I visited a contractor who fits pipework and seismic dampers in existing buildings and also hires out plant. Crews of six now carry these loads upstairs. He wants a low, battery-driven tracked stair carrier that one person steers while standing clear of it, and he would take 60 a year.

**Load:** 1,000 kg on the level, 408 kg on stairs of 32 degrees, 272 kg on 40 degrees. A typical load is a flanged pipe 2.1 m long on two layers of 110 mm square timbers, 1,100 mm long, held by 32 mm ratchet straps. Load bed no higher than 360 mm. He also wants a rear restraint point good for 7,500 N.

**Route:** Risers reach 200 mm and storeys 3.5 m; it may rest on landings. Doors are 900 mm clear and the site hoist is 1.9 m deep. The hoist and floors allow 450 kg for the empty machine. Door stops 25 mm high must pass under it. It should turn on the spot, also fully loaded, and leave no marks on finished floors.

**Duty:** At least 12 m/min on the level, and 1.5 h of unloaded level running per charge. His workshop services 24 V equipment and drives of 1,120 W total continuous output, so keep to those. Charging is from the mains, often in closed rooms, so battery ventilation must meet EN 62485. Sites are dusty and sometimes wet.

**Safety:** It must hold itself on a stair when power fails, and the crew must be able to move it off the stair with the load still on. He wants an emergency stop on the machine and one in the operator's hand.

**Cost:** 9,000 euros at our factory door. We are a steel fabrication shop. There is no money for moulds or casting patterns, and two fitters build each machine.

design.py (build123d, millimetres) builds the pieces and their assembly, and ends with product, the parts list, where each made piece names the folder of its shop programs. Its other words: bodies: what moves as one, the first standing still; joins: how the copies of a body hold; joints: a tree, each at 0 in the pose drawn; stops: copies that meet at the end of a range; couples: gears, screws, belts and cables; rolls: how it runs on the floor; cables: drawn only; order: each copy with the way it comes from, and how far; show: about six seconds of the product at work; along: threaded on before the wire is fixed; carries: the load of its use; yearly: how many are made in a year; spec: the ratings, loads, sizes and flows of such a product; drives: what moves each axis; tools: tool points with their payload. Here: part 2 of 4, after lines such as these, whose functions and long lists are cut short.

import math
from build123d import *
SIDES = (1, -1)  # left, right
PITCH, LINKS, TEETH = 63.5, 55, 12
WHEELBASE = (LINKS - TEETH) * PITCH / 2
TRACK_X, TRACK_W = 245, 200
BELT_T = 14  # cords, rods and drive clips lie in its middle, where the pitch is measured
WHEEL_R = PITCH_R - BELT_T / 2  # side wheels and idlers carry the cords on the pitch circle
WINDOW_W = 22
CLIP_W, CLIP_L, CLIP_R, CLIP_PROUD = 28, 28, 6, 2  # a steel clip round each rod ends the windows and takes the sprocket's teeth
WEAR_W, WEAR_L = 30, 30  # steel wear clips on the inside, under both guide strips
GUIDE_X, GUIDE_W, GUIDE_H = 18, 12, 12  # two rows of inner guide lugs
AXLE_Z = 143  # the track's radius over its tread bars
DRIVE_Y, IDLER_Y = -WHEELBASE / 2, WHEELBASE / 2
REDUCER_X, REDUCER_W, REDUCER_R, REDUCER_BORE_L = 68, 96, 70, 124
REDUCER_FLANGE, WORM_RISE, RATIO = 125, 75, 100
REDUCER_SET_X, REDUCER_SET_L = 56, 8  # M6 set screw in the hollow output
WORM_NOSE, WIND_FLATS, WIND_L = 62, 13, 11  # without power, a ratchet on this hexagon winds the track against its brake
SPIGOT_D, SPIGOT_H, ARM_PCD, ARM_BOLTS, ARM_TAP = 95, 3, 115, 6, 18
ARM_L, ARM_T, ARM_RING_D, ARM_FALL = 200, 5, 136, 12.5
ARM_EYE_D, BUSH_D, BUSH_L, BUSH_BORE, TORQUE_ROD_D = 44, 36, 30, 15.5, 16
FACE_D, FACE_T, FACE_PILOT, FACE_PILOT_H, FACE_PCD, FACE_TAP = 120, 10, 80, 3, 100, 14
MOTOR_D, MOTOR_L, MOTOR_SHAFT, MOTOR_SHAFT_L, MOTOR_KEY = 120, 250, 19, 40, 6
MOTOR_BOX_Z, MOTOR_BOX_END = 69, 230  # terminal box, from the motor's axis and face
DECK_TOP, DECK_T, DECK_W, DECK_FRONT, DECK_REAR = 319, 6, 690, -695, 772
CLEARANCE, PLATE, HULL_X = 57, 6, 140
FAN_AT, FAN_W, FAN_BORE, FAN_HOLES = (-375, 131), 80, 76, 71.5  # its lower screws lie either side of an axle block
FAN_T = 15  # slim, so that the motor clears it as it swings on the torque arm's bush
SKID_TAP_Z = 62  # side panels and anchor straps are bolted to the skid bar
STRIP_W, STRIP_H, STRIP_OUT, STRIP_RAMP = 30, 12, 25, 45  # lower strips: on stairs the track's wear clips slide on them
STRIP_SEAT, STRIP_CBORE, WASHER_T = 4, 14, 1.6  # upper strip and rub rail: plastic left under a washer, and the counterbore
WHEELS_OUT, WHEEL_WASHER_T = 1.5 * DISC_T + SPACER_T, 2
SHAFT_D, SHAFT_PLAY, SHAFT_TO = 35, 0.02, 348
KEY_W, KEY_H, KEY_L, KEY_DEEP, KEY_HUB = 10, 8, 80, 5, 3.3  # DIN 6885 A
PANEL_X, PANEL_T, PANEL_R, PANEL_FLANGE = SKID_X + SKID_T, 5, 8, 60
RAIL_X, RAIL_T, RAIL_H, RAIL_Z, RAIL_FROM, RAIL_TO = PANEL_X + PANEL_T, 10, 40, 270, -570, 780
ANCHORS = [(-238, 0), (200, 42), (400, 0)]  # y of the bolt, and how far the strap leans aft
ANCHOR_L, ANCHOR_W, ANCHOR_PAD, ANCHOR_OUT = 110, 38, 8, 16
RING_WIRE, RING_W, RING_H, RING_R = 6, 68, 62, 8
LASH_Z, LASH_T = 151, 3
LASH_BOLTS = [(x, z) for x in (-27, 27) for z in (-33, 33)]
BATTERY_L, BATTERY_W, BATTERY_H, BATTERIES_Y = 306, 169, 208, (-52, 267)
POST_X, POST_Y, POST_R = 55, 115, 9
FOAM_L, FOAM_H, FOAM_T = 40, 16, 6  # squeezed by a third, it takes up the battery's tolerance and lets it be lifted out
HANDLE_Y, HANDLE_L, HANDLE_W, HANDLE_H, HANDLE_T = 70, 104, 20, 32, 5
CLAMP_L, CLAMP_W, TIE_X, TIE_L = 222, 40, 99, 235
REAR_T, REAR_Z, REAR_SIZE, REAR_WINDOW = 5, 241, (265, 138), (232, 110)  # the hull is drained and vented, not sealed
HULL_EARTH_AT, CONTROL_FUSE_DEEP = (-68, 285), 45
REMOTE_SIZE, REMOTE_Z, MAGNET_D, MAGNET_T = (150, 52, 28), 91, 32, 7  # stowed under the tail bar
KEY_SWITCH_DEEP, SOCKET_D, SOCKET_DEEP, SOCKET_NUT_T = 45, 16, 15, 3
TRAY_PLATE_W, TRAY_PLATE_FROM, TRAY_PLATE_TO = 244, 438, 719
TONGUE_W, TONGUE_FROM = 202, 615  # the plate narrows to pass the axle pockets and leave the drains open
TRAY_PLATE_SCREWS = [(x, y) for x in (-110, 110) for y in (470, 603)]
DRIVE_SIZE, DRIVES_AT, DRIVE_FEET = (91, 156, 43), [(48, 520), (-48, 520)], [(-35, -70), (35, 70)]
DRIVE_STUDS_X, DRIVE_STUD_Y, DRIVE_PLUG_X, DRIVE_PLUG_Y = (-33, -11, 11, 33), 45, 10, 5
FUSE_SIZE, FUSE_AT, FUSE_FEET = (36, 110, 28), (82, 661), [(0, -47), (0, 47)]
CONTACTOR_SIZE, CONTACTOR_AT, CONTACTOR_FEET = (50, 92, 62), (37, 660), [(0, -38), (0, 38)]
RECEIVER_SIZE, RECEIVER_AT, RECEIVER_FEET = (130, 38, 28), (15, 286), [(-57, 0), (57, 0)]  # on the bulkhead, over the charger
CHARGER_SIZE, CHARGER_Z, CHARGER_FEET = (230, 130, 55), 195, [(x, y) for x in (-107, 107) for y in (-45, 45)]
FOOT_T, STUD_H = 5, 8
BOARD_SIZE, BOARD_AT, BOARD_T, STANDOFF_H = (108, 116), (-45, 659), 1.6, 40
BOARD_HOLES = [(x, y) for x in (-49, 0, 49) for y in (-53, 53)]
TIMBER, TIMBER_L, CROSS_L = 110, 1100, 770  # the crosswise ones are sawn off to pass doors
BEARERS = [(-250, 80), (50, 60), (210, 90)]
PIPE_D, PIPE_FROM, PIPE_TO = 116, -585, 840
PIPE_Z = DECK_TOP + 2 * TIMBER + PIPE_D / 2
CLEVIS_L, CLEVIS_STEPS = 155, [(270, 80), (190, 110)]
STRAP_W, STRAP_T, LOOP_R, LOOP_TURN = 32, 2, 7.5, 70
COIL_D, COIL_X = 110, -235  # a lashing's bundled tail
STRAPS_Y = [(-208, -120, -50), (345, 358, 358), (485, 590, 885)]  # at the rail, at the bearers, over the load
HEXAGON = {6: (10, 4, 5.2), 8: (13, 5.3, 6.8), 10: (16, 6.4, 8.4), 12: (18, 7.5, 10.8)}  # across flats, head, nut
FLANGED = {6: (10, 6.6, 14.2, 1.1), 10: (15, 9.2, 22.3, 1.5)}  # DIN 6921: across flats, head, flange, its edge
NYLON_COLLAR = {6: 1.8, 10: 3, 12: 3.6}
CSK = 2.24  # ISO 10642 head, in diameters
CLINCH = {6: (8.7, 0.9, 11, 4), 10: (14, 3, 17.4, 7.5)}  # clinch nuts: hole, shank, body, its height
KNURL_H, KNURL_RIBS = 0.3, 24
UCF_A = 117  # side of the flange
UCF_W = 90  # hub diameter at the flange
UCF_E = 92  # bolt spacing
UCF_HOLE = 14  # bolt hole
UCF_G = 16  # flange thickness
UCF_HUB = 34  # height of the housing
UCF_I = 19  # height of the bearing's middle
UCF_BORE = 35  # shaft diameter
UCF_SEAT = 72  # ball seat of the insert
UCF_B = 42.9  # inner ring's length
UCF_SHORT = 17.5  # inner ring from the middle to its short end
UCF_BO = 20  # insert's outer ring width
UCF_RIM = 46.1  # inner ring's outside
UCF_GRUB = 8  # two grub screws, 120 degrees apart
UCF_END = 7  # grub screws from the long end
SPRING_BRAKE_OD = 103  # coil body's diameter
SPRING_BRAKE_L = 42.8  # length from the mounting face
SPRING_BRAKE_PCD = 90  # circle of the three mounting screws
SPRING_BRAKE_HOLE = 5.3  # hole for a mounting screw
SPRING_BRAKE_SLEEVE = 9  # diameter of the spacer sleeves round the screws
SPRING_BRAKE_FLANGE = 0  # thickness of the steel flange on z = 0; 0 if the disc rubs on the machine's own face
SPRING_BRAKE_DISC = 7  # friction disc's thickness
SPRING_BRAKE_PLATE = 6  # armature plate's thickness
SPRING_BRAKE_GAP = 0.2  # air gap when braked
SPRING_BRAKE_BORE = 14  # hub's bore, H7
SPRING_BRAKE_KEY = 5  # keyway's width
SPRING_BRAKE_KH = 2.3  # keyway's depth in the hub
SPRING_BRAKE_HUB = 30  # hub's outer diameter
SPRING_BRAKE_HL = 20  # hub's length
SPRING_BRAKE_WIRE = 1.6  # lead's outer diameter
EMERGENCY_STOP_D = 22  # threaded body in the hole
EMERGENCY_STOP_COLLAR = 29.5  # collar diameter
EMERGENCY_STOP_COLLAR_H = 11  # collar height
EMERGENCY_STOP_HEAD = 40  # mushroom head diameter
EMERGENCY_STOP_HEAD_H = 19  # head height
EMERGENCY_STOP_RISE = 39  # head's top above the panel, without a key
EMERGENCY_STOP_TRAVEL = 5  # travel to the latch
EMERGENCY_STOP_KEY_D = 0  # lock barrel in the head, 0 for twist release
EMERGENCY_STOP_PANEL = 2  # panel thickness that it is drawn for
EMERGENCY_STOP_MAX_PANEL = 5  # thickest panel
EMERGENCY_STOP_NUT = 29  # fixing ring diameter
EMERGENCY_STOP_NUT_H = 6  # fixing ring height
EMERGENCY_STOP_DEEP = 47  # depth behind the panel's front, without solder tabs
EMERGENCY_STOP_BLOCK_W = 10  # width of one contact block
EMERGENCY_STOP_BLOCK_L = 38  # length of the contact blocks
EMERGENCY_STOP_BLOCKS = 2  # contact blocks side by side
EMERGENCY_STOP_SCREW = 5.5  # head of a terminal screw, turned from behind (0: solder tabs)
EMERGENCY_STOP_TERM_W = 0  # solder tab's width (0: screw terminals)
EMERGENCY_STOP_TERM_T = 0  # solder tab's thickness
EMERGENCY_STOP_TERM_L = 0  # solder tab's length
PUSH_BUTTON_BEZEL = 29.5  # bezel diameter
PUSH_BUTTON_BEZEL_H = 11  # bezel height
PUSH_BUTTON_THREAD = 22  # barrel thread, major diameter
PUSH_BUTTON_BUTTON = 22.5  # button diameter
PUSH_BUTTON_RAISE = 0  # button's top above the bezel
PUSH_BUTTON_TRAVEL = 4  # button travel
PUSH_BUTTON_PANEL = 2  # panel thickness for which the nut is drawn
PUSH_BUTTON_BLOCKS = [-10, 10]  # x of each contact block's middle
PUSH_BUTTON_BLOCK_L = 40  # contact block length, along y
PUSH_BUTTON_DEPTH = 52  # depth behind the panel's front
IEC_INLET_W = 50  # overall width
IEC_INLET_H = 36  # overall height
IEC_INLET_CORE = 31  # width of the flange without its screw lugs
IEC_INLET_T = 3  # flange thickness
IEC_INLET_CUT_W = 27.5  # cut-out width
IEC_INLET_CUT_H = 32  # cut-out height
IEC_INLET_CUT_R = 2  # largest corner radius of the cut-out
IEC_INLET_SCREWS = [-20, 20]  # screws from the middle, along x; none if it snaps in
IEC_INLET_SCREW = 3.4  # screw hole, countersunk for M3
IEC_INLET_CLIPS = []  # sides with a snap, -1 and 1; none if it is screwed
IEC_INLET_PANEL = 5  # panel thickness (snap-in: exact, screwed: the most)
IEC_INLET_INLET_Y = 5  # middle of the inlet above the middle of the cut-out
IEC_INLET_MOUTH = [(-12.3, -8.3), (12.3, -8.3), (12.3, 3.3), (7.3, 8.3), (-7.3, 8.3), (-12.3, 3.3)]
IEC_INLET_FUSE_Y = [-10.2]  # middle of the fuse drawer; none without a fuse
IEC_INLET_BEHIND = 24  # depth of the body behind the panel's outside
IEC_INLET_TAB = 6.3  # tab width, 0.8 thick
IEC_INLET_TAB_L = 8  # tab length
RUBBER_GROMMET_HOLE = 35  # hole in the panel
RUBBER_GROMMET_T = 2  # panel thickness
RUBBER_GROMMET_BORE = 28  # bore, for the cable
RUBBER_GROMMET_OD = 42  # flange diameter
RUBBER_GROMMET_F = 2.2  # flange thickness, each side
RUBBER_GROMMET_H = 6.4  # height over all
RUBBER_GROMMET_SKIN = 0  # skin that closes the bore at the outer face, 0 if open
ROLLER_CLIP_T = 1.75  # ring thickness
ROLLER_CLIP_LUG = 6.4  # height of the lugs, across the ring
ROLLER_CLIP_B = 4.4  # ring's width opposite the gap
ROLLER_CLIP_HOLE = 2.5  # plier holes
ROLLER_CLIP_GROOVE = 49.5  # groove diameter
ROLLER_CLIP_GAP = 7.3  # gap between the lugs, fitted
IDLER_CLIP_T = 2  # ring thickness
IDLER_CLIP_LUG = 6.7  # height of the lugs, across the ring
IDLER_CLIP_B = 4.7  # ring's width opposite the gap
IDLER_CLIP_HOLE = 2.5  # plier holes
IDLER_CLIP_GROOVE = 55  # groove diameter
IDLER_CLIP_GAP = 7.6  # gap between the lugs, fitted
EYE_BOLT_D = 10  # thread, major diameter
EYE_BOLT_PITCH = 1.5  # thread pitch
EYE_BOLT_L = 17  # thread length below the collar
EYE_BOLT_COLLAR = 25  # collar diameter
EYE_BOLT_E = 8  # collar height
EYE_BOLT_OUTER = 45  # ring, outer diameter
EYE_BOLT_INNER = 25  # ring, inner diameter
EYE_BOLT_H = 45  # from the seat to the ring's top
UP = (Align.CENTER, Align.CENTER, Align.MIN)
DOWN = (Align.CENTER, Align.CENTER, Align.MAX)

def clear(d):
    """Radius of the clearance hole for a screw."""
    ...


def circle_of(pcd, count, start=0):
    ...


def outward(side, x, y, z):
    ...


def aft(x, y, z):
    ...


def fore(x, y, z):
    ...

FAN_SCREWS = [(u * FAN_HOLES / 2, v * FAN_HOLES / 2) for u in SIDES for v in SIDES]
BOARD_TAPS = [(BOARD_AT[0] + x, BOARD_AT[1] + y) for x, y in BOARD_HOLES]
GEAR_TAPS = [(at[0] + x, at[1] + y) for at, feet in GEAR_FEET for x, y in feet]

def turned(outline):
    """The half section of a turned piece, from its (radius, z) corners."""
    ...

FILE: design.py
# Inside the hull


def make_battery_pad():
    with BuildPart() as pad:
        Box(FOAM_L, FOAM_H, FOAM_T, align=UP)
    return pad.part


def make_battery_clamp():
    with BuildPart() as clamp:
        with BuildSketch():
            RectangleRounded(CLAMP_L, CLAMP_W, 10)
            with GridLocations(2 * TIE_X, 0, 2, 1):
                Circle(clear(6), mode=Mode.SUBTRACT)
        extrude(amount=PLATE)
    return clamp.part


def make_electrical_plate():
    with BuildPart() as plate:
        with BuildSketch():
            with Locations((0, TRAY_PLATE_FROM)):
                for width, end in ((TRAY_PLATE_W, TONGUE_FROM), (TONGUE_W, TRAY_PLATE_TO)):
                    RectangleRounded(width, end - TRAY_PLATE_FROM, 5, align=(Align.CENTER, Align.MIN))
            with Locations(*TRAY_PLATE_SCREWS):
                Circle(clear(6), mode=Mode.SUBTRACT)
        extrude(amount=PLATE)
        with Locations(*GEAR_TAPS):
            Hole(5 / 2)  # M5
        with Locations(*BOARD_TAPS):
            Hole(3 / 2)  # M3
    return plate.part


def make_relay_board():
    with BuildPart() as board:
        Box(*BOARD_SIZE, BOARD_T, align=UP)
        with Locations(*BOARD_HOLES):
            Hole(3.2 / 2)
    return board.part


# Bought units


def along_track(pitches):
    """The place so many pitches along the belt from under the idler: on the line between the axles, z toward the tread."""
    straight, half = (LINKS - TEETH) / 2, TEETH / 2
    if pitches < straight:
        return Location((0, IDLER_Y - pitches * PITCH, 0), (180, 0, 0))
    if pitches < straight + half:
        return Location((0, DRIVE_Y, 0), (180 - 180 * (pitches - straight) / half, 0, 0))
    if pitches < 2 * straight + half:
        return Location((0, DRIVE_Y + (pitches - straight - half) * PITCH, 0))
    return Location((0, IDLER_Y, 0), (-180 * (pitches - 2 * straight - half) / half, 0, 0))


def make_track():
    skin = WHEEL_R + BELT_T
    with BuildPart() as link:  # what repeats between two windows: tread bars, drive clip, guide lugs, wear clips
        for start in (-TRACK_W / 2, WINDOW_W / 2 + 8):
            with BuildSketch(Plane.YZ.offset(start)):
                Polygon((-11, skin - 1), (11, skin - 1), (6, AXLE_Z), (-6, AXLE_Z), align=None)
            extrude(amount=(TRACK_W - WINDOW_W) / 2 - 8)
        with BuildSketch(Plane.YZ):
            with Locations((0, WHEEL_R + BELT_T / 2)):
                RectangleRounded(CLIP_L, BELT_T + 2 * CLIP_PROUD, CLIP_R)
        extrude(amount=CLIP_W / 2, both=True)
        for s in SIDES:
            with BuildSketch(Plane.YZ.offset(s * GUIDE_X)):
                Polygon((-6, WHEEL_R - GUIDE_H), (6, WHEEL_R - GUIDE_H), (12, WHEEL_R + 1), (-12, WHEEL_R + 1), align=None)
            extrude(amount=GUIDE_W / 2, both=True)
            with BuildSketch(Plane.YZ.offset(s * (TRACK_X - HULL_X - STRIP_OUT))):
                face, root = WHEEL_R - CLIP_PROUD, WHEEL_R + 1
                Polygon((3 - WEAR_L / 2, face), (WEAR_L / 2 - 3, face), (WEAR_L / 2, root), (-WEAR_L / 2, root), align=None)
            extrude(amount=WEAR_W / 2, both=True)
    with BuildPart() as track:
        with BuildSketch(Plane.YZ.offset(-TRACK_W / 2), Plane.YZ.offset(WINDOW_W / 2)):  # a corded band each side of the windows
            SlotCenterToCenter(WHEELBASE, 2 * skin)
            SlotCenterToCenter(WHEELBASE, 2 * WHEEL_R, mode=Mode.SUBTRACT)
        extrude(amount=(TRACK_W - WINDOW_W) / 2)
        with Locations(*[along_track(k) for k in range(LINKS)]):
            add(link.part)
    return track.part


WORM_R, QUILL_D, OUTPUT_D = 19, 30, 50
ON_WORM, ON_OUTPUT = Location((0, 0, WORM_RISE), (-90, 0, 0)), Location((0, 0, 0), (0, 90, 0))
FACE_BOLTS = circle_of(FACE_PCD, 4, 45)


def arm_place(side):
    """The torque arm's seat on one side of a reducer; its x runs along the arm."""
    along = Vector(0, 1, 0).rotate(Axis.X, -ARM_FALL)
    return Plane((side * REDUCER_W / 2, 0, 0), x_dir=along, z_dir=(side, 0, 0)).location


ARM_HOLES = circle_of(ARM_PCD, ARM_BOLTS, 30)
ARM_TAPS = [arm_place(s) * Pos(x, y) for s in SIDES for x, y in ARM_HOLES]


def make_reducer_housing():
    """The output runs along x through the origin, the worm along y above it."""
    with BuildPart() as housing:
        with Locations(ON_OUTPUT):
            Cylinder(REDUCER_R, REDUCER_W)
            Cylinder(SPIGOT_D / 2, REDUCER_W + 2 * SPIGOT_H)  # bearing covers with their lip seals
        with Locations(ON_WORM * Pos(0, 0, REDUCER_FLANGE)):
            Cylinder(34, REDUCER_FLANGE + WORM_NOSE, align=DOWN)
            Cylinder(FACE_D / 2, FACE_T, align=DOWN)
            Cylinder(FACE_PILOT / 2, FACE_PILOT_H + 0.5, align=DOWN, mode=Mode.SUBTRACT)
            Cylinder(QUILL_D / 2 + 0.05, REDUCER_FLANGE + WORM_NOSE, align=DOWN, mode=Mode.SUBTRACT)
            with Locations(*FACE_BOLTS):
                Cylinder(clear(6), FACE_T, align=DOWN, mode=Mode.SUBTRACT)
        with Locations(ON_WORM):
            Cylinder(WORM_R + 2, 70.4, mode=Mode.SUBTRACT)
        with Locations(ON_OUTPUT):
            Cylinder(WORM_RISE - WORM_R + 8, 44.4, mode=Mode.SUBTRACT)
            Cylinder(OUTPUT_D / 2 + 0.05, REDUCER_BORE_L, mode=Mode.SUBTRACT)
        with Locations(*ARM_TAPS):
            Hole(8 / 2, ARM_TAP)  # M8
    return housing.part


def make_reducer_worm():
    end = REDUCER_FLANGE - 5
    with BuildPart() as worm:
        with Locations(ON_WORM):
            Cylinder(WORM_R, 70)
        with Locations(ON_WORM * Pos(0, 0, end)):
            Cylinder(QUILL_D / 2, end + WORM_NOSE, align=DOWN)
            Cylinder(MOTOR_SHAFT / 2, MOTOR_SHAFT_L, align=DOWN, mode=Mode.SUBTRACT)
        with Locations((0, end - MOTOR_SHAFT_L / 2, WORM_RISE + MOTOR_SHAFT / 2)):
            Box(MOTOR_KEY, MOTOR_SHAFT_L, MOTOR_KEY, mode=Mode.SUBTRACT)
        extrude(fore(0, -WORM_NOSE, WORM_RISE) * hexagon(WIND_FLATS), amount=WIND_L)
    return worm.part


def make_reducer_wheel():
    with BuildPart() as wheel:
        with Locations(ON_OUTPUT):
            Cylinder(WORM_RISE - WORM_R - 0.5, 44)
            Cylinder(OUTPUT_D / 2, REDUCER_BORE_L)
            Hole(SHAFT_D / 2)
        Box(REDUCER_BORE_L, KEY_W, SHAFT_D / 2 + KEY_HUB, align=UP, mode=Mode.SUBTRACT)
        with Locations(*[fore(s * REDUCER_SET_X, -OUTPUT_D / 2, 0) for s in SIDES]):
            Hole(6 / 2, OUTPUT_D / 2)  # M6
    return wheel.part


def make_torque_arm():
    with BuildPart() as arm:
        with BuildSketch():
            Circle(ARM_RING_D / 2)
            Polygon((0, -SPIGOT_D / 2), (ARM_L, -BUSH_D / 2), (ARM_L, BUSH_D / 2), (0, SPIGOT_D / 2), align=None)
            Circle(SPIGOT_D / 2 + 0.1, mode=Mode.SUBTRACT)
            with Locations(*ARM_HOLES):
                Circle(clear(8), mode=Mode.SUBTRACT)
        extrude(amount=ARM_T)
        with Locations((ARM_L, 0, ARM_T)):
            Cylinder(ARM_EYE_D / 2, BUSH_L, align=DOWN)
            Hole(BUSH_D / 2)
    return arm.part


def make_torque_arm_bush():
    with BuildPart() as bush:
        Cylinder(BUSH_D / 2, BUSH_L, align=DOWN)
        Hole(BUSH_BORE / 2)
    return bush.part


def make_fan():
    """It blows toward +z."""
    with BuildPart() as fan:
        with BuildSketch():
            RectangleRounded(FAN_W, FAN_W, 4)
            Circle(FAN_BORE / 2, mode=Mode.SUBTRACT)
            Circle(17)
        extrude(amount=FAN_T)
        with PolarLocations(27, 7):
            with Locations((0, 0, FAN_T / 2)):
                Box(23, 0.8 * FAN_T, 1.5, rotation=(50, 0, 0))
        with Locations(*FAN_SCREWS):
            Hole(5 / 2)  # M5
    return fan.part


BRAKE_SCREWS = circle_of(SPRING_BRAKE_PCD, 3, 90)


def make_motor_stator():
    """The flange lies on z = 0, the brake's face on top."""
    with BuildPart() as stator:
        Cylinder(FACE_PILOT / 2 - 0.02, FACE_PILOT_H, align=DOWN)
        Cylinder(MOTOR_D / 2, MOTOR_L, align=UP)
        chamfer(stator.edges().group_by(Axis.Z)[-1] + stator.edges().group_by(Axis.Z)[0], 1)
        with Locations((0, MOTOR_BOX_Z - 3, MOTOR_BOX_END)):
            Box(48, 28, 60, align=DOWN)
        with Locations((0, 0, MOTOR_L / 2)):
            Cylinder(41, MOTOR_L - 49.6, mode=Mode.SUBTRACT)
        Hole(20.1 / 2)
        with Locations(*FACE_BOLTS):
            Cylinder(6 / 2, FACE_TAP, align=UP, mode=Mode.SUBTRACT)  # M6
        with Locations(*[(x, y, MOTOR_L) for x, y in BRAKE_SCREWS]):
            Hole(5 / 2, 15)  # M5
    return stator.part


def make_motor_rotor():
    """With the keys of both shaft ends."""
    with BuildPart() as rotor:
        with Locations((0, 0, MOTOR_L / 2)):
            Cylinder(40, MOTOR_L - 50)
            Cylinder(20 / 2, MOTOR_L - 1)
        Cylinder(MOTOR_SHAFT / 2 - 0.01, 2 * MOTOR_SHAFT_L)
        with Locations((0, MOTOR_SHAFT / 2 - 0.5, -22)):
            Box(MOTOR_KEY, MOTOR_KEY, 32)
        with Locations((0, 0, MOTOR_L)):
            Cylinder(SPRING_BRAKE_BORE / 2 - 0.01, 2 * (SPRING_BRAKE_HL + 2))
        with Locations((0, SPRING_BRAKE_BORE / 2 - 0.5, MOTOR_L + SPRING_BRAKE_HL / 2)):
            Box(SPRING_BRAKE_KEY, SPRING_BRAKE_KEY, 16)
    return rotor.part


GRUB_Z, GRUB_TURNS = UCF_I - UCF_SHORT + UCF_B - UCF_END, (-30, -150)


def make_ucf_outer_ring():
    with BuildPart() as ring:
        with Locations((0, 0, UCF_I)):
            Sphere(UCF_SEAT / 2)
            Cylinder(UCF_SEAT, UCF_BO, mode=Mode.INTERSECT)
        Hole(UCF_RIM / 2 + 0.05)
    return ring.part


def grub_place(turn, radius):
    return Pos(0, 0, GRUB_Z) * Rot(0, 0, turn) * Pos(radius, 0, 0) * Rot(0, 90, 0)


def make_ucf_inner_ring():
    with BuildPart() as ring:
        with Locations((0, 0, UCF_I - UCF_SHORT)):
            Cylinder(UCF_RIM / 2, UCF_B, align=UP)
        chamfer(ring.edges().filter_by(GeomType.CIRCLE), 0.6)
        Hole(UCF_BORE / 2)
        with Locations(*[grub_place(turn, UCF_RIM / 2) for turn in GRUB_TURNS]):
            Hole(UCF_GRUB / 2, UCF_GRUB)
    return ring.part


def make_bearing_inner(bearing):
    with BuildPart() as ring:
        Cylinder(bearing["rim"] / 2, bearing["w"], align=UP)
        Hole(bearing["bore"] / 2)
    return ring.part


def make_bearing_outer(bearing):
    with BuildPart() as ring:
        Cylinder(bearing["od"] / 2, bearing["w"], align=UP)
        chamfer(ring.edges().filter_by(GeomType.CIRCLE), 0.6)
        with Locations((0, 0, 0), (0, 0, bearing["w"])):
            Cylinder(bearing["od"] / 2 - 3.2, 0.6, mode=Mode.SUBTRACT)  # the seals lie a little deep
        Hole(bearing["rim"] / 2 + 0.05)
    return ring.part


def make_key():
    with BuildPart() as key:
        with BuildSketch():
            SlotOverall(KEY_L, KEY_W)
        extrude(amount=KEY_H)
        chamfer(key.edges().group_by(Axis.Z)[0] + key.edges().group_by(Axis.Z)[-1], 0.5)
    return key.part


def make_battery():
    with BuildPart() as battery:
        with BuildSketch():
            RectangleRounded(BATTERY_W, BATTERY_L, 8)
        extrude(amount=BATTERY_H)
        chamfer(battery.edges().group_by(Axis.Z)[-1] + battery.edges().group_by(Axis.Z)[0], 3)
        with Locations(*[(POST_X, s * POST_Y, BATTERY_H) for s in SIDES]):
            Cylinder(POST_R, 19, align=UP)
        with BuildSketch(*[Plane.XZ.offset(s * HANDLE_Y) for s in SIDES]):
            with Locations((0, BATTERY_H)):
                RectangleRounded(HANDLE_L, 2 * HANDLE_H, 3 * HANDLE_T)
                RectangleRounded(HANDLE_L - 2 * HANDLE_T, 2 * (HANDLE_H - HANDLE_T), 2 * HANDLE_T, mode=Mode.SUBTRACT)
        extrude(amount=HANDLE_W / 2, both=True)
    return battery.part


def cased_unit(size, feet, studs):
    """A case on a foot plate, with its terminals on top."""
    width, length, height = size
    with BuildPart() as unit:
        Box(width, length, FOOT_T, align=UP)
        Box(width - 32 * (width > length), length - 32 * (length > width), height, align=UP)
        chamfer(unit.edges().group_by(Axis.Z)[-1], 2)
        with Locations(*[(x, y, height) for x, y in studs]):
            Cylinder(6, STUD_H, align=UP)
        with Locations(*feet):
            Hole(clear(5))
    return unit.part


FUSE_STUDS, CONTACTOR_STUDS = [(0, -25), (0, 25), (0, 0)], [(-13, -14), (13, -14), (0, 16)]
RECEIVER_STUDS, CHARGER_STUDS = [(x, 0) for x in (-36, -18, 0, 18, 36)], [(x, 0) for x in (-70, -25, 25, 70)]


def make_motor_drive():
    return cased_unit(DRIVE_SIZE, DRIVE_FEET, [(x, DRIVE_STUD_Y) for x in DRIVE_STUDS_X] + [(s * DRIVE_PLUG_X, DRIVE_PLUG_Y) for s in SIDES])


def make_main_fuse():
    return cased_unit(FUSE_SIZE, FUSE_FEET, FUSE_STUDS)


def make_contactor():
    return cased_unit(CONTACTOR_SIZE, CONTACTOR_FEET, CONTACTOR_STUDS)


def make_receiver():
    return cased_unit(RECEIVER_SIZE, RECEIVER_FEET, RECEIVER_STUDS)


def make_charger():
    return cased_unit(CHARGER_SIZE, CHARGER_FEET, CHARGER_STUDS)


ISOLATOR_DEEP, ISOLATOR_STUD_X, GAUGE_DEEP = 52, 12, 40


def make_isolator():
    """Like all panel parts, it has the panel's outer face at z = 0."""
    with BuildPart() as isolator:
        with Locations((0, 0, -REAR_T)):
            Cylinder(23, 36, align=DOWN)
            Cylinder(11, REAR_T + 14, align=UP)
        with Locations((0, 11.4, -REAR_T)):
            Box(3, 2.4, REAR_T - 0.5, align=UP)
        with Locations(*[(s * ISOLATOR_STUD_X, 0, -ISOLATOR_DEEP) for s in SIDES]):
            Cylinder(6, 14, align=UP)
        Cylinder(6.05, 14, align=UP, mode=Mode.SUBTRACT)
        Cylinder(8.4, 3.1, align=UP, mode=Mode.SUBTRACT)
        Box(3.4, 16.4, 14, align=UP, mode=Mode.SUBTRACT)  # the key comes out only when it is off
    return isolator.part


def make_isolator_key():
    with BuildPart() as key:
        Cylinder(6, 22, align=UP)
        Box(16, 3, 3, align=UP)
        with BuildSketch(Plane.XZ):
            with Locations((0, 27)):
                RectangleRounded(44, 18, 5)
        extrude(amount=3, both=True)
    return key.part


def make_key_switch():
    with BuildPart() as switch:
        Cylinder(15, 9, align=UP)
        chamfer(switch.edges().group_by(Axis.Z)[-1], 1.5)
        Cylinder(11, KEY_SWITCH_DEEP, align=DOWN)
        with Locations((0, 11.4, 0)):
            Box(3, 2.4, REAR_T - 0.5, align=DOWN)  # lug for the panel's notch
        with Locations((0, 0, 9)):
            Hole(19.2 / 2, 7)
    return switch.part


def make_key_switch_lock():
    with BuildPart() as lock:
        with Locations((0, 0, 2)):
            Cylinder(19 / 2, 8.5, align=UP)
        with BuildSketch(Plane.YZ):
            with Locations((0, 17)):
                Rectangle(8, 14)
            with Locations((0, 32)):
                RectangleRounded(24, 20, 7)
            with Locations((0, 37)):
                Circle(2.5, mode=Mode.SUBTRACT)
        extrude(amount=1, both=True)
    return lock.part


def make_pendant_socket():
    """M12, A-coded, IEC 61076-2-101."""
    with BuildPart() as socket:
        Cylinder(10, 4, align=UP)
        chamfer(socket.edges().group_by(Axis.Z)[-1], 0.4)
        Cylinder(SOCKET_D / 2, SOCKET_DEEP, align=DOWN)
        with BuildSketch(Plane.XY.offset(4)):
            Circle(12 / 2)
            Circle(8.4 / 2, mode=Mode.SUBTRACT)
            with Locations((0, 0), *circle_of(5.5, 7)):
                Circle(0.6)
        extrude(amount=-9, mode=Mode.SUBTRACT)
    return socket.part


def make_socket_nut():
    with BuildPart() as nut:
        extrude(hexagon(19), amount=-SOCKET_NUT_T)
        Hole(SOCKET_D / 2)
    return nut.part


def make_battery_gauge():
    with BuildPart() as gauge:
        Cylinder(14.5, 10, align=UP)
        chamfer(gauge.edges().group_by(Axis.Z)[-1], 1)
        Cylinder(11, GAUGE_DEEP, align=DOWN)
        with Locations((0, 0, 10)):
            Box(20, 10, 1, mode=Mode.SUBTRACT)
    return gauge.part


def make_aerial():
    with BuildPart() as aerial:
        Cone(13, 9, 40, align=UP)
        fillet(aerial.edges().group_by(Axis.Z)[-1], 5)
        Cylinder(SOCKET_D / 2, SOCKET_DEEP, align=DOWN)
    return aerial.part


def make_control_fuse():
    with BuildPart() as holder:
        Cylinder(11, 4, align=UP)
        Cylinder(9, 16, align=UP)  # screw cap
        chamfer(holder.edges().group_by(Axis.Z)[-1], 1)
        Cylinder(SOCKET_D / 2, CONTROL_FUSE_DEEP, align=DOWN)
    return holder.part


def make_inlet_cap():
    """It lies on the inlet's flange at z = 0 and plugs its mouth."""
    with BuildPart() as cap:
        with BuildSketch():
            RectangleRounded(IEC_INLET_CORE, IEC_INLET_H, 3)
        extrude(amount=3)
        Box(14, 3, 10, align=UP)  # pull tab
        with BuildSketch():
            with Locations((0, IEC_INLET_INLET_Y)):
                Polygon(*IEC_INLET_MOUTH, align=None)
                Rectangle(18, 10, mode=Mode.SUBTRACT)
        extrude(amount=-8)
    return cap.part


def make_transmitter():
    """Its back lies on z = 0."""
    width, length, height = REMOTE_SIZE
    with BuildPart() as remote:
        with BuildSketch():
            RectangleRounded(width, length, 14)
        extrude(amount=height)
        fillet(remote.edges().group_by(Axis.Z)[-1], 4)
        with Locations(*[(s * 48, 0, height) for s in SIDES]):
            Cone(13, 4, 10, align=UP)
            with Locations((0, 0, 10)):
                Cylinder(8, 6, align=UP)
        with Locations((0, 0, height)):
            Cylinder(8, 6, align=UP)
            with Locations((0, 0, 6)):
                Cylinder(14, 8, align=UP)
        Cylinder(MAGNET_D / 2, MAGNET_T, align=UP, mode=Mode.SUBTRACT)
    return remote.part


def make_transmitter_magnet():
    with BuildPart() as magnet:
        Cylinder(MAGNET_D / 2, MAGNET_T, align=UP)
    return magnet.part


def make_lashing_ring():
    """Four-bolt plate with its ring folded down."""
    with BuildPart() as fitting:
        with BuildSketch():
            RectangleRounded(76, 88, 10)
        extrude(amount=LASH_T)
        with Locations((0, 17, LASH_T)):
            Box(22, 14, 11, align=UP)
        fillet(fitting.edges().group_by(Axis.Z)[-1].filter_by(Axis.X), 5)
        with Locations((0, -2, LASH_T + 4)):
            Torus(19, 3.5)
        with Locations(*LASH_BOLTS):
            Hole(clear(6))
    return fitting.part


def make_anchor_strap():
    """From its eyelet at the origin, up along y to a sewn loop."""
    with BuildPart() as strap:
        Cylinder(ANCHOR_W / 2 + 1, ANCHOR_PAD, align=UP)
        with BuildSketch(Plane.YZ):
            under_side, loop_side = ANCHOR_PAD - STRAP_T, ANCHOR_OUT - STRAP_T / 2
            Polygon((0, under_side), (30, under_side), (ANCHOR_L, loop_side), (ANCHOR_L, loop_side + STRAP_T), (30, ANCHOR_PAD), (0, ANCHOR_PAD), align=None)
            with Locations((ANCHOR_L, ANCHOR_OUT)):
                Circle(RING_WIRE / 2 + STRAP_T)
                Circle(RING_WIRE / 2 + 0.05, mode=Mode.SUBTRACT)
        extrude(amount=ANCHOR_W / 2, both=True)
        Hole(clear(10))
    return strap.part


RING_APEX = RING_H - RING_R * (math.hypot(RING_W / 2, RING_H) / (RING_W / 2) - 1)


def make_anchor_ring():
    with BuildPart() as ring:
        with BuildLine() as path:
            FilletPolyline((0, 0), (RING_W / 2, 0), (0, RING_H), (-RING_W / 2, 0), (-1, 0), radius=RING_R)
            Line((-1, 0), (0, 0))
        with BuildSketch(Plane.YZ):
            Circle(RING_WIRE / 2)
        sweep(path=path.wire())
    return ring.part


def shank(d, length):
    return turned([(0, 0), (0, -length), (d / 2 - 0.1 * min(d, 6), -length), (d / 2, 0.1 * min(d, 6) - length), (d / 2, 0)])


def hexagon(across_flats, z=0):
    with BuildSketch(Plane.XY.offset(z)) as outline:
        RegularPolygon(across_flats / 2, 6, major_radius=False)
    return outline.sketch


def make_hex_bolt(d, length, flanged=False):
    flats, head = (FLANGED if flanged else HEXAGON)[d][:2]
    with BuildPart() as bolt:
        extrude(hexagon(flats), amount=head)
        Cone(0.475 * flats + 1.7 * head, 0.475 * flats, head, align=UP, mode=Mode.INTERSECT)
        if flanged:
            flange, edge = FLANGED[d][2:]
            revolve(turned([(0, 0), (flange / 2, 0), (flange / 2, edge), (0, edge + flange / 5)]), Axis.Z)
        revolve(shank(d, length), Axis.Z)
    return bolt.part


def make_cap_screw(d, length):
    head = {5: 8.5, 10: 16}[d]
    with BuildPart() as screw:
        Cylinder(head / 2, d, align=UP)
        chamfer(screw.edges().group_by(Axis.Z)[-1], 0.08 * d)
        revolve(shank(d, length), Axis.Z)
        extrude(hexagon({5: 4, 10: 8}[d], d), amount=-0.55 * d, mode=Mode.SUBTRACT)
    return screw.part


def make_button_screw(length):
    """ISO 7380, M6."""
    with BuildPart() as screw:
        with BuildSketch(Plane.XZ):
            with BuildLine():
                Polyline((2.5, 3.3), (0, 3.3), (0, 0), (5.25, 0), (5.25, 0.5))
                RadiusArc((5.25, 0.5), (2.5, 3.3), -6)
            make_face()
        revolve(axis=Axis.Z)
        revolve(shank(6, length), Axis.Z)
        extrude(hexagon(4, 3.3), amount=-2.1, mode=Mode.SUBTRACT)
    return screw.part


def make_countersunk_screw(d, length):
    with BuildPart() as screw:
        Cone(d / 2, CSK * d / 2, (CSK - 1) * d / 2, align=DOWN)
        revolve(shank(d, length), Axis.Z)
        extrude(hexagon(2 * d / 3), amount=-0.44 * d, mode=Mode.SUBTRACT)
    return screw.part


def make_grub_screw(d, length):
    with BuildPart() as screw:
        revolve(shank(d, length), Axis.Z)
        extrude(hexagon(d / 2), amount=-3, mode=Mode.SUBTRACT)
    return screw.part


def make_rod(d, length):
    with BuildPart() as rod:
        revolve(shank(d, length), Axis.Z)
    return rod.part


def make_nut(d, locking=False):
    flats, _, height = HEXAGON[d]
    with BuildPart() as nut:
        extrude(hexagon(flats), amount=height)
        Cone(0.49 * flats + 1.7 * height, 0.49 * flats, height, align=UP, mode=Mode.INTERSECT)
        if locking:
            with Locations((0, 0, height)):
                Cone(0.47 * flats, 0.4 * flats, NYLON_COLLAR[d], align=UP)
        Hole(d / 2)
    return nut.part


def make_washer(d=6):
    """ISO 7089."""
    bore, outside, thickness = {6: (6.4, 12, WASHER_T), 10: (10.5, 20, WHEEL_WASHER_T)}[d]
    with BuildPart() as washer:
        Cylinder(outside / 2, thickness, align=UP)
        Hole(bore / 2)
    return washer.part


def make_clinch_nut(d, knurled=False):
    hole, neck, body, height = CLINCH[d]
    with BuildPart() as nut:
        Cylinder(body / 2, height, align=UP)
        Cylinder(hole / 2, neck, align=DOWN)
        if knurled:
            with PolarLocations(hole / 2, KNURL_RIBS):
                Box(2 * KNURL_H, 2 * KNURL_H, neck - 1, align=DOWN)
        Hole(d / 2)
    return nut.part


def make_standoff():
    with BuildPart() as standoff:
        extrude(hexagon(5.5), amount=STANDOFF_H)
        revolve(shank(3, 5), Axis.Z)
        with Locations((0, 0, STANDOFF_H)):
            Hole(3 / 2, 6)
    return standoff.part


def make_board_screw():
    with BuildPart() as screw:
        Cylinder(5.6 / 2, 2.4, align=UP)
        fillet(screw.edges().group_by(Axis.Z)[-1], 1.2)
        revolve(shank(3, 6), Axis.Z)
        with Locations(Pos(0, 0, 2.4), Pos(0, 0, 2.4) * Rot(0, 0, 90)):
            Box(3, 0.7, 2.6, mode=Mode.SUBTRACT)
    return screw.part


# Cargo


def make_timber(length):
    with BuildPart() as timber:
        Box(TIMBER, length, TIMBER, align=UP)
    return timber.part

def make_pipe_assembly():
    """A pipe with a block and a disc at each end; its axis is y."""
    front, rear = PIPE_FROM - CLEVIS_L, PIPE_TO + CLEVIS_L
    barrels = [(PIPE_D, PIPE_FROM, PIPE_TO), (190, -295, -90), (132, -310, -295), (162, PIPE_FROM - 50, PIPE_FROM + 45), (168, front - 5, front + 50),
               (76, -825, front), (196, -858, -825), (150, -882, -858), (140, PIPE_TO - 25, PIPE_TO + 15), (168, rear - 50, rear + 5), (76, rear, 1140), (190, 1140, 1178)]
    with BuildPart() as pipe:
        for d, start, end in barrels:
            with BuildPart(mode=Mode.PRIVATE) as barrel:
                Cylinder(d / 2, end - start, align=UP)
                if d > PIPE_D + 20:
                    fillet(barrel.edges().filter_by(GeomType.CIRCLE), 4)
            add(aft(0, start, 0) * barrel.part)
        for width, height in CLEVIS_STEPS:
            with Locations((0, front + CLEVIS_L / 2, 0), (0, rear - CLEVIS_L / 2, 0)):
                Box(width, CLEVIS_L, height)
        with Locations((-75, -203, 0)):
            Box(150, 106, 136)
        with Locations((65, 55, 55)):
            Box(200, 100, 30)
        with Locations(fore(0, -295, 0)):
            with PolarLocations(80, 16):
                Cylinder(7, 9, align=UP)
        with Locations(fore(0, -882, 0) * Rot(0, 0, 45)):
            Box(120, 14, 12, align=UP)
    return pipe.part


def anchor_place(side, y, lean):
    return outward(side, PANEL_X, y, SKID_TAP_Z) * Rot(0, 0, -side * lean)


def strap_path(k):
    """The inner face of a lashing, from the right hook over the load to the left one."""
    rail_y, bearer_y, top_y = STRAPS_Y[k]
    hook = (anchor_place(1, *ANCHORS[k]) * Pos(0, ANCHOR_L + RING_APEX + LOOP_R - 0.5, ANCHOR_OUT)).position
    rail_x, bearer_top = RAIL_X + RAIL_T, DECK_TOP + TIMBER
    if top_y > PIPE_TO:
        crown = [(w / 2, h / 2) for w, h in CLEVIS_STEPS]
    else:
        radius = PIPE_D / 2 / math.cos(math.radians(7.5))
        crown = [(radius * math.sin(math.radians(a)), radius * math.cos(math.radians(a))) for a in (37.5, 22.5, 7.5)]
    halves = []
    for side, bearer_x in ((-1, TIMBER / 2 - BEARERS[0][0]), (1, TIMBER / 2 + BEARERS[-1][0])):
        corners = [(rail_x, hook.Y, hook.Z), (rail_x, rail_y, RAIL_Z + RAIL_H)]
        if side < 0 or top_y < PIPE_TO:
            corners.append((bearer_x, bearer_y, bearer_top))
        halves.append([Vector(side * x, y, z) for x, y, z in corners + [(x, top_y, PIPE_Z + z) for x, z in crown]])
    return halves[0] + halves[1][::-1]


def strap_normal(a, b):
    return Vector(a.Z - b.Z, 0, b.X - a.X).normalized()


def make_lashing(k):
    path = strap_path(k)
    normals = [strap_normal(a, b) for a, b in zip(path, path[1:])]
    across, sections = Vector(0, STRAP_W / 2, 0), []
    for point, before, after in zip(path, normals[:1] + normals, normals + normals[-1:]):
        mitre = (before + after) * (STRAP_T / (1 + before.dot(after)))
        sections.append(Face(Wire.make_polygon([point - across, point + across, point + across + mitre, point - across + mitre])))
    with BuildPart() as loop:  # gathered in the bend of its ring
        with BuildSketch(Plane.XZ):
            with Locations((RING_R, 0)):
                Circle(LOOP_R)
                Circle(RING_WIRE / 2, mode=Mode.SUBTRACT)
        revolve(axis=Axis.Z, revolution_arc=LOOP_TURN)
    with BuildPart() as lashing:
        loft(sections, ruled=True)
        with Locations(*[anchor_place(s, *ANCHORS[k]) * Pos(0, ANCHOR_L + RING_APEX - RING_R, ANCHOR_OUT) * Rot(0, 0, 90 - LOOP_TURN / 2) for s in SIDES]):
            add(loop.part)
    return lashing.part


def make_strap_coil():
    with BuildPart() as coil:
        Cylinder(COIL_D / 2, STRAP_W, align=UP)
        fillet(coil.edges().filter_by(GeomType.CIRCLE), 3)
        Hole(8)
    return coil.part


def make_ratchet():
    with BuildPart() as ratchet:
        with BuildSketch(Plane.XZ) as cheek:
            Polygon((-45, 0), (45, 0), (45, 14), (8, 34), (-22, 34), (-45, 12), align=None)
            fillet(cheek.vertices(), 4)
        extrude(amount=STRAP_W / 2 + 6, both=True)
        with Locations((0, 0, 3)):
            Box(100, STRAP_W + 6, 40, align=UP, mode=Mode.SUBTRACT)
        with Locations(Location((-7, 0, 19), (90, 0, 0))):
            Cylinder(11, STRAP_W + 18)
        with Locations((22, 0, 28)):
            Box(66, STRAP_W - 6, 4)
    return ratchet.part


def ratchet_place(k, run, share):
    a, b = strap_path(k)[run:run + 2]
    return Plane(a + (b - a) * share + strap_normal(a, b) * STRAP_T, x_dir=b - a, z_dir=strap_normal(a, b)).location


# Catalogue parts


def make_ucf_housing():
    with BuildPart() as housing:
        with BuildSketch():
            RectangleRounded(UCF_A, UCF_A, (UCF_A - UCF_E) / 2)
        extrude(amount=UCF_G)
        fillet(housing.edges().group_by(Axis.Z)[-1], 1.5)
        with Locations((0, 0, UCF_G)):
            Cone(UCF_W / 2 - 0.5, 0.46 * UCF_W, UCF_HUB - UCF_G, align=(Align.CENTER, Align.CENTER, Align.MIN))
        with Locations((0, 0, UCF_I)):
            Sphere(UCF_SEAT / 2 + 0.05, mode=Mode.SUBTRACT)  # the insert swivels in this seat
        with Locations((0, 0, UCF_I / 2)):
            Box(UCF_SEAT + 0.1, UCF_BO + 0.6, UCF_I, mode=Mode.SUBTRACT)  # the insert goes in here, turned on edge
        Cylinder(0.42 * UCF_A, 0.7 * UCF_G, mode=Mode.SUBTRACT)  # the back is hollow
        with GridLocations(UCF_E, UCF_E, 2, 2):
            Cylinder(UCF_HOLE / 2, 3 * UCF_G, mode=Mode.SUBTRACT)
    return housing.part


def spring_brake_helper(d, low, high):
    """Upright round bars where the three screws pass."""
    with BuildPart() as bars:
        with Locations(*[(SPRING_BRAKE_PCD / 2 * math.cos(math.radians(a)), SPRING_BRAKE_PCD / 2 * math.sin(math.radians(a)), (low + high) / 2) for a in (90, 210, 330)]):
            Cylinder(d / 2, high - low)
    return bars.part


def make_spring_brake_body():
    low = SPRING_BRAKE_FLANGE + SPRING_BRAKE_DISC + SPRING_BRAKE_PLATE + SPRING_BRAKE_GAP
    with BuildPart() as body:
        with Locations((0, 0, (low + SPRING_BRAKE_L) / 2)):
            Cylinder(SPRING_BRAKE_OD / 2, SPRING_BRAKE_L - low)
        chamfer(body.edges().group_by(Axis.Z)[-1], 0.01 * SPRING_BRAKE_OD)
        with Locations((0, 0, SPRING_BRAKE_L)):
            Cylinder(SPRING_BRAKE_PCD * 0.36, 1.6, mode=Mode.SUBTRACT)  # shallow recess on the back
        add(spring_brake_helper(SPRING_BRAKE_SLEEVE, 0, low + 1))
        if SPRING_BRAKE_FLANGE:
            with Locations((0, 0, SPRING_BRAKE_FLANGE / 2)):
                Cylinder(SPRING_BRAKE_OD / 2, SPRING_BRAKE_FLANGE)
        with Locations((0, 0, SPRING_BRAKE_L / 2)):
            Cylinder(SPRING_BRAKE_HUB / 2 + 0.5, SPRING_BRAKE_L, mode=Mode.SUBTRACT)
        add(spring_brake_helper(SPRING_BRAKE_HOLE, 0, SPRING_BRAKE_L), mode=Mode.SUBTRACT)
        with Locations((0, -SPRING_BRAKE_OD / 2, low + 0.3 * (SPRING_BRAKE_L - low))):
            Box(2 * SPRING_BRAKE_WIRE + 1, 6, SPRING_BRAKE_WIRE + 1, mode=Mode.SUBTRACT)  # where the leads come out
    return body.part


def make_spring_brake_plate():
    low = SPRING_BRAKE_FLANGE + SPRING_BRAKE_DISC
    with BuildPart() as plate:
        with Locations((0, 0, low + SPRING_BRAKE_PLATE / 2)):
            Cylinder(SPRING_BRAKE_OD / 2 - 0.5, SPRING_BRAKE_PLATE)
            Cylinder(SPRING_BRAKE_HUB / 2 + 0.5, SPRING_BRAKE_PLATE, mode=Mode.SUBTRACT)
        add(spring_brake_helper(SPRING_BRAKE_SLEEVE + 0.4, low, low + SPRING_BRAKE_PLATE), mode=Mode.SUBTRACT)  # it slides on the sleeves
    return plate.part


def make_spring_brake_rotor():
    with BuildPart() as rotor:
        with Locations((0, 0, SPRING_BRAKE_FLANGE + SPRING_BRAKE_DISC / 2)):
            Cylinder((SPRING_BRAKE_PCD - SPRING_BRAKE_SLEEVE) / 2 - 1, SPRING_BRAKE_DISC)
        with Locations((0, 0, SPRING_BRAKE_FLANGE + SPRING_BRAKE_HL / 2)):
            Cylinder(SPRING_BRAKE_HUB / 2, SPRING_BRAKE_HL)
            Cylinder(SPRING_BRAKE_BORE / 2, SPRING_BRAKE_HL, mode=Mode.SUBTRACT)
            Box(SPRING_BRAKE_KEY, SPRING_BRAKE_BORE / 2 + SPRING_BRAKE_KH, SPRING_BRAKE_HL, align=(Align.CENTER, Align.MIN, Align.CENTER), mode=Mode.SUBTRACT)
    return rotor.part


def make_emergency_stop_body():
    with BuildPart() as body:
        Cylinder(EMERGENCY_STOP_COLLAR / 2, EMERGENCY_STOP_COLLAR_H, align=(Align.CENTER, Align.CENTER, Align.MIN))
        fillet(body.edges().group_by(Axis.Z)[-1], 1.2)
        Cylinder(EMERGENCY_STOP_D / 2, EMERGENCY_STOP_MAX_PANEL + EMERGENCY_STOP_NUT_H + 2, rotation=(180, 0, 0), align=(Align.CENTER, Align.CENTER, Align.MIN))
        with Locations((0, 0, EMERGENCY_STOP_COLLAR_H)):
            Cylinder(0.41 * EMERGENCY_STOP_D + 0.15, 2 * EMERGENCY_STOP_TRAVEL + 2, mode=Mode.SUBTRACT)  # the head's stem slides here
    return body.part


def make_emergency_stop_head():
    with BuildPart() as head:
        with Locations((0, 0, EMERGENCY_STOP_RISE - EMERGENCY_STOP_HEAD_H / 2)):
            Cylinder(EMERGENCY_STOP_HEAD / 2, EMERGENCY_STOP_HEAD_H)
        fillet(head.edges().group_by(Axis.Z)[-1], 0.5 * EMERGENCY_STOP_HEAD_H)
        fillet(head.edges().group_by(Axis.Z)[0], 1.5)
        with Locations((0, 0, EMERGENCY_STOP_COLLAR_H - 0.8)):
            Cylinder(0.41 * EMERGENCY_STOP_D, EMERGENCY_STOP_RISE - EMERGENCY_STOP_COLLAR_H - 2, align=(Align.CENTER, Align.CENTER, Align.MIN))
        if EMERGENCY_STOP_KEY_D:
            with Locations((0, 0, EMERGENCY_STOP_RISE - 1)):
                Cylinder(EMERGENCY_STOP_KEY_D / 2, 5, align=(Align.CENTER, Align.CENTER, Align.MIN))
            with Locations((0, 0, EMERGENCY_STOP_RISE + 4)):
                Box(2, 0.55 * EMERGENCY_STOP_KEY_D, 6, mode=Mode.SUBTRACT)  # keyway
        else:
            with BuildSketch(Plane.XY.offset(EMERGENCY_STOP_RISE)):  # arrows that show the way to turn
                for a in (0, 120, 240):
                    SlotArc(CenterArc((0, 0), 0.19 * EMERGENCY_STOP_HEAD, a, 60), 0.035 * EMERGENCY_STOP_HEAD)
                    with Locations(Location((0.19 * EMERGENCY_STOP_HEAD * math.cos(math.radians(a)), 0.19 * EMERGENCY_STOP_HEAD * math.sin(math.radians(a)), 0), (0, 0, a + 30))):
                        RegularPolygon(0.07 * EMERGENCY_STOP_HEAD, 3)
            extrude(amount=-0.7, mode=Mode.SUBTRACT)
    return head.part


def make_emergency_stop_nut():
    with BuildPart() as nut:
        with Locations((0, 0, -EMERGENCY_STOP_PANEL - EMERGENCY_STOP_NUT_H / 2)):
            Cylinder(EMERGENCY_STOP_NUT / 2, EMERGENCY_STOP_NUT_H)
            with PolarLocations(EMERGENCY_STOP_NUT / 2, 12):
                Cylinder(0.05 * EMERGENCY_STOP_NUT, EMERGENCY_STOP_NUT_H, mode=Mode.SUBTRACT)
            Cylinder(EMERGENCY_STOP_D / 2, EMERGENCY_STOP_NUT_H, mode=Mode.SUBTRACT)
    return nut.part


def make_emergency_stop_contacts():
    top = -EMERGENCY_STOP_MAX_PANEL - EMERGENCY_STOP_NUT_H - 2
    with BuildPart() as contacts:
        with Locations((0, 0, top - 3)):
            Box(EMERGENCY_STOP_COLLAR, EMERGENCY_STOP_COLLAR, 6)  # coupling on the body's end
        fillet(contacts.edges().filter_by(Axis.Z), 2)
        with Locations((0, 0, (top - 6 - EMERGENCY_STOP_DEEP) / 2)):
            with GridLocations(EMERGENCY_STOP_BLOCK_W, 0, EMERGENCY_STOP_BLOCKS, 1):
                Box(EMERGENCY_STOP_BLOCK_W - 0.3, EMERGENCY_STOP_BLOCK_L, EMERGENCY_STOP_DEEP + top - 6)
        if EMERGENCY_STOP_SCREW:
            with GridLocations(EMERGENCY_STOP_BLOCK_W, EMERGENCY_STOP_BLOCK_L, EMERGENCY_STOP_BLOCKS, 2):
                with Locations((0, 0, 8 - EMERGENCY_STOP_DEEP)):
                    Box(4.5, 12, 4.5, mode=Mode.SUBTRACT)  # the wire goes in at the block's end
            with GridLocations(EMERGENCY_STOP_BLOCK_W, EMERGENCY_STOP_BLOCK_L - 10, EMERGENCY_STOP_BLOCKS, 2):
                with Locations((0, 0, -EMERGENCY_STOP_DEEP)):
                    Cylinder(EMERGENCY_STOP_SCREW / 2 + 0.5, 6, mode=Mode.SUBTRACT)
                with Locations((0, 0, 2.2 - EMERGENCY_STOP_DEEP)):
                    Cylinder(EMERGENCY_STOP_SCREW / 2, 2.4)  # terminal screw, sunk
                with Locations((0, 0, 1 - EMERGENCY_STOP_DEEP)):
                    Box(EMERGENCY_STOP_SCREW, 1, 1.6, mode=Mode.SUBTRACT)
        else:
            with Locations((0, 0, -EMERGENCY_STOP_DEEP - EMERGENCY_STOP_TERM_L / 2)):
                with GridLocations(EMERGENCY_STOP_BLOCK_W, EMERGENCY_STOP_BLOCK_L - 1.6 * EMERGENCY_STOP_TERM_W, EMERGENCY_STOP_BLOCKS, 2):
                    Box(EMERGENCY_STOP_TERM_W, EMERGENCY_STOP_TERM_T, EMERGENCY_STOP_TERM_L)
    return contacts.part


def make_push_button_barrel():
    with BuildPart() as barrel:
        with Locations((0, 0, PUSH_BUTTON_BEZEL_H / 2)):
            Cylinder(PUSH_BUTTON_BEZEL / 2, PUSH_BUTTON_BEZEL_H)
        chamfer(barrel.edges().sort_by(Axis.Z)[-1], 2.2)
        with Locations((0, 0, -9)):
            Cylinder(PUSH_BUTTON_THREAD / 2, 18)
        with Locations((0, 0, 1)):
            Cylinder(PUSH_BUTTON_BUTTON / 2 + 0.15, 20, align=(Align.CENTER, Align.CENTER, Align.MIN), mode=Mode.SUBTRACT)
        with Locations((0, PUSH_BUTTON_THREAD / 2, -0.8)):
            Box(3, 2.4, 1.6)  # key for the notch in the panel
    return barrel.part


def make_push_button_button():
    with BuildPart() as button:
        with Locations((0, 0, 1.2 + PUSH_BUTTON_TRAVEL)):
            Cylinder(PUSH_BUTTON_BUTTON / 2, PUSH_BUTTON_BEZEL_H + PUSH_BUTTON_RAISE - 1.2 - PUSH_BUTTON_TRAVEL, align=(Align.CENTER, Align.CENTER, Align.MIN))
        fillet(button.edges().sort_by(Axis.Z)[-1], 0.8)
    return button.part


def make_push_button_nut():
    with BuildPart() as nut:
        with BuildSketch(Plane.XY.offset(-PUSH_BUTTON_PANEL)):
            Circle(14)
            with PolarLocations(14, 12):
                Circle(1, mode=Mode.SUBTRACT)  # grips for the ring spanner
            Circle(PUSH_BUTTON_THREAD / 2 + 0.05, mode=Mode.SUBTRACT)
        extrude(amount=-5)
    return nut.part


def make_push_button_blocks():
    with BuildPart() as blocks:
        with BuildSketch(Plane.XY.offset(-14)):
            RectangleRounded(30, PUSH_BUTTON_BLOCK_L, 2)  # collar that clips on the barrel
        extrude(amount=-10)
        with Locations((0, 0, -14)):
            Cylinder(PUSH_BUTTON_THREAD / 2 + 0.05, 8, mode=Mode.SUBTRACT)
        with Locations(*[(x, 0, -12 - PUSH_BUTTON_DEPTH / 2) for x in PUSH_BUTTON_BLOCKS]):
            Box(9.6, PUSH_BUTTON_BLOCK_L - 2, PUSH_BUTTON_DEPTH - 24)
        with Locations(*[(x, s * (PUSH_BUTTON_BLOCK_L / 2 - 6), -PUSH_BUTTON_DEPTH) for x in PUSH_BUTTON_BLOCKS for s in (-1, 1)]):
            Cylinder(3.3, 8, mode=Mode.SUBTRACT)  # terminal screws
        with Locations(*[(x, s * (PUSH_BUTTON_BLOCK_L / 2 - 6), -PUSH_BUTTON_DEPTH + 3) for x in PUSH_BUTTON_BLOCKS for s in (-1, 1)]):
            Cylinder(2.8, 2.4)
            Box(6, 0.8, 1.2, align=(Align.CENTER, Align.CENTER, Align.MAX), mode=Mode.SUBTRACT)
    return blocks.part


def make_iec_inlet_inlet():
    floor = IEC_INLET_T - 16.5  # the pins stand on it
    with BuildPart() as inlet:
        with BuildSketch():
            RectangleRounded(IEC_INLET_CORE, IEC_INLET_H, 2)
            for x in IEC_INLET_SCREWS:
                with Locations((x, 0)):
                    Circle(IEC_INLET_W / 2 - abs(x))
            make_hull()
        extrude(amount=IEC_INLET_T)
        with BuildSketch():
            RectangleRounded(IEC_INLET_CUT_W - 0.4, IEC_INLET_CUT_H - 0.4, IEC_INLET_CUT_R + 0.3)
        extrude(amount=-IEC_INLET_BEHIND)
        with BuildSketch(Plane.XY.offset(IEC_INLET_T)):
            with Locations((0, IEC_INLET_INLET_Y)):
                Polygon(*IEC_INLET_MOUTH, align=None)
        extrude(amount=-16.5, mode=Mode.SUBTRACT)
        with Locations((-7, IEC_INLET_INLET_Y - 2, floor - 0.5), (7, IEC_INLET_INLET_Y - 2, floor - 0.5), (0, IEC_INLET_INLET_Y + 2, floor - 0.5)):
            Box(2, 4, 15.5, align=(Align.CENTER, Align.CENTER, Align.MIN))
        with Locations((-7, IEC_INLET_INLET_Y - 2, -IEC_INLET_BEHIND), (7, IEC_INLET_INLET_Y - 2, -IEC_INLET_BEHIND), (0, IEC_INLET_INLET_Y + 2, -IEC_INLET_BEHIND)):
            Box(0.8, IEC_INLET_TAB, 2 * IEC_INLET_TAB_L)
        for x in IEC_INLET_SCREWS:
            with Locations((x, 0, IEC_INLET_T)):
                CounterSinkHole(IEC_INLET_SCREW / 2, CSK * 3 / 2, counter_sink_angle=90)
        for side in IEC_INLET_CLIPS:  # snaps that spring out behind the panel
            with BuildSketch(Plane.XZ):
                Polygon((side * (IEC_INLET_CUT_W / 2 - 0.5), -IEC_INLET_PANEL - 0.1), (side * (IEC_INLET_CUT_W / 2 + 1), -IEC_INLET_PANEL - 0.1), (side * (IEC_INLET_CUT_W / 2 - 0.5), -IEC_INLET_PANEL - 7), align=None)
            extrude(amount=4, both=True)
        for y in IEC_INLET_FUSE_Y:
            with BuildSketch(Plane.XY.offset(IEC_INLET_T)):
                with Locations((0, y)):
                    Rectangle(24, 8)
                    Rectangle(23, 7, mode=Mode.SUBTRACT)
                with Locations((0, y + 3)):
                    Rectangle(7, 2)  # notch to pull the drawer out
            extrude(amount=-1.5, mode=Mode.SUBTRACT)
    return inlet.part


def make_rubber_grommet_grommet():
    with BuildPart() as grommet:
        with Locations((0, 0, RUBBER_GROMMET_F / 2), (0, 0, -RUBBER_GROMMET_T - RUBBER_GROMMET_F / 2)):
            Cylinder(RUBBER_GROMMET_OD / 2, RUBBER_GROMMET_F)
        fillet(grommet.edges(), 0.4 * RUBBER_GROMMET_F)
        with Locations((0, 0, -RUBBER_GROMMET_T / 2)):
            Cylinder(RUBBER_GROMMET_HOLE / 2, RUBBER_GROMMET_T)  # the groove that the panel sits in
        with Locations((0, 0, RUBBER_GROMMET_F - RUBBER_GROMMET_SKIN)):
            Cylinder(RUBBER_GROMMET_BORE / 2, RUBBER_GROMMET_H - RUBBER_GROMMET_SKIN, align=(Align.CENTER, Align.CENTER, Align.MAX), mode=Mode.SUBTRACT)
        rims = grommet.edges().filter_by(GeomType.CIRCLE).filter_by(lambda e: abs(e.radius - RUBBER_GROMMET_BORE / 2) < 0.01).sort_by(Axis.Z)
        fillet(rims[:1] if RUBBER_GROMMET_SKIN else rims, 0.2 * RUBBER_GROMMET_F)
    return grommet.part


def make_roller_clip_ring():
    outer = ROLLER_CLIP_GROOVE / 2  # it presses on the groove's floor
    reach, across = outer - ROLLER_CLIP_LUG + ROLLER_CLIP_HOLE, ROLLER_CLIP_GAP / 2 + ROLLER_CLIP_HOLE  # a plier hole from the middle of the ring, and of the gap
    turn = math.asin(across / reach)
    with BuildPart() as ring:
        with BuildSketch() as flat:
            Circle(outer + ROLLER_CLIP_B)
            with Locations((0, -0.2 * ROLLER_CLIP_B)):
                Circle(outer - 0.8 * ROLLER_CLIP_B, mode=Mode.SUBTRACT)  # off centre: the ring thins towards its lugs
            with Locations(Location((0, 0, 0), (0, 0, math.degrees(turn)))):
                with Locations((-ROLLER_CLIP_GAP / 4, -outer)):
                    Rectangle(2 * ROLLER_CLIP_HOLE + ROLLER_CLIP_GAP / 2, 2 * ROLLER_CLIP_LUG)
            mirror(about=Plane.YZ)
            Circle(outer, mode=Mode.INTERSECT)
            Rectangle(ROLLER_CLIP_GAP, 2 * outer, align=(Align.CENTER, Align.MAX), mode=Mode.SUBTRACT)
            fillet(flat.vertices(), 0.2 * ROLLER_CLIP_B)
            with Locations(*[(side * across, -reach * math.cos(turn)) for side in (-1, 1)]):
                Circle(ROLLER_CLIP_HOLE / 2, mode=Mode.SUBTRACT)  # for the pliers
        extrude(amount=ROLLER_CLIP_T)
    return ring.part


def make_idler_clip_ring():
    outer = IDLER_CLIP_GROOVE / 2  # it presses on the groove's floor
    reach, across = outer - IDLER_CLIP_LUG + IDLER_CLIP_HOLE, IDLER_CLIP_GAP / 2 + IDLER_CLIP_HOLE  # a plier hole from the middle of the ring, and of the gap
    turn = math.asin(across / reach)
    with BuildPart() as ring:
        with BuildSketch() as flat:
            Circle(outer + IDLER_CLIP_B)
            with Locations((0, -0.2 * IDLER_CLIP_B)):
                Circle(outer - 0.8 * IDLER_CLIP_B, mode=Mode.SUBTRACT)  # off centre: the ring thins towards its lugs
            with Locations(Location((0, 0, 0), (0, 0, math.degrees(turn)))):
                with Locations((-IDLER_CLIP_GAP / 4, -outer)):
                    Rectangle(2 * IDLER_CLIP_HOLE + IDLER_CLIP_GAP / 2, 2 * IDLER_CLIP_LUG)
            mirror(about=Plane.YZ)
            Circle(outer, mode=Mode.INTERSECT)
            Rectangle(IDLER_CLIP_GAP, 2 * outer, align=(Align.CENTER, Align.MAX), mode=Mode.SUBTRACT)
            fillet(flat.vertices(), 0.2 * IDLER_CLIP_B)
            with Locations(*[(side * across, -reach * math.cos(turn)) for side in (-1, 1)]):
                Circle(IDLER_CLIP_HOLE / 2, mode=Mode.SUBTRACT)  # for the pliers
        extrude(amount=IDLER_CLIP_T)
    return ring.part


def make_eye_bolt_bolt():
    wire = (EYE_BOLT_OUTER - EYE_BOLT_INNER) / 2
    middle = EYE_BOLT_H - EYE_BOLT_OUTER / 2
    with BuildPart() as bolt:
        Cylinder(EYE_BOLT_D / 2, EYE_BOLT_L, align=(Align.CENTER, Align.CENTER, Align.MAX))
        chamfer(bolt.faces().sort_by(Axis.Z)[0].edges(), EYE_BOLT_PITCH * 0.6)
        # the collar rises as a cone into the ring
        Cylinder(EYE_BOLT_COLLAR / 2, 0.45 * EYE_BOLT_E, align=(Align.CENTER, Align.CENTER, Align.MIN))
        with Locations((0, 0, 0.45 * EYE_BOLT_E)):
            Cone(0.49 * EYE_BOLT_COLLAR, 0.28 * wire, 0.55 * EYE_BOLT_E, align=(Align.CENTER, Align.CENTER, Align.MIN))
        with Locations(Location((0, 0, middle), (90, 0, 0))):
            Torus(EYE_BOLT_OUTER / 2 - wire / 2, wire / 2)
    return bolt.part
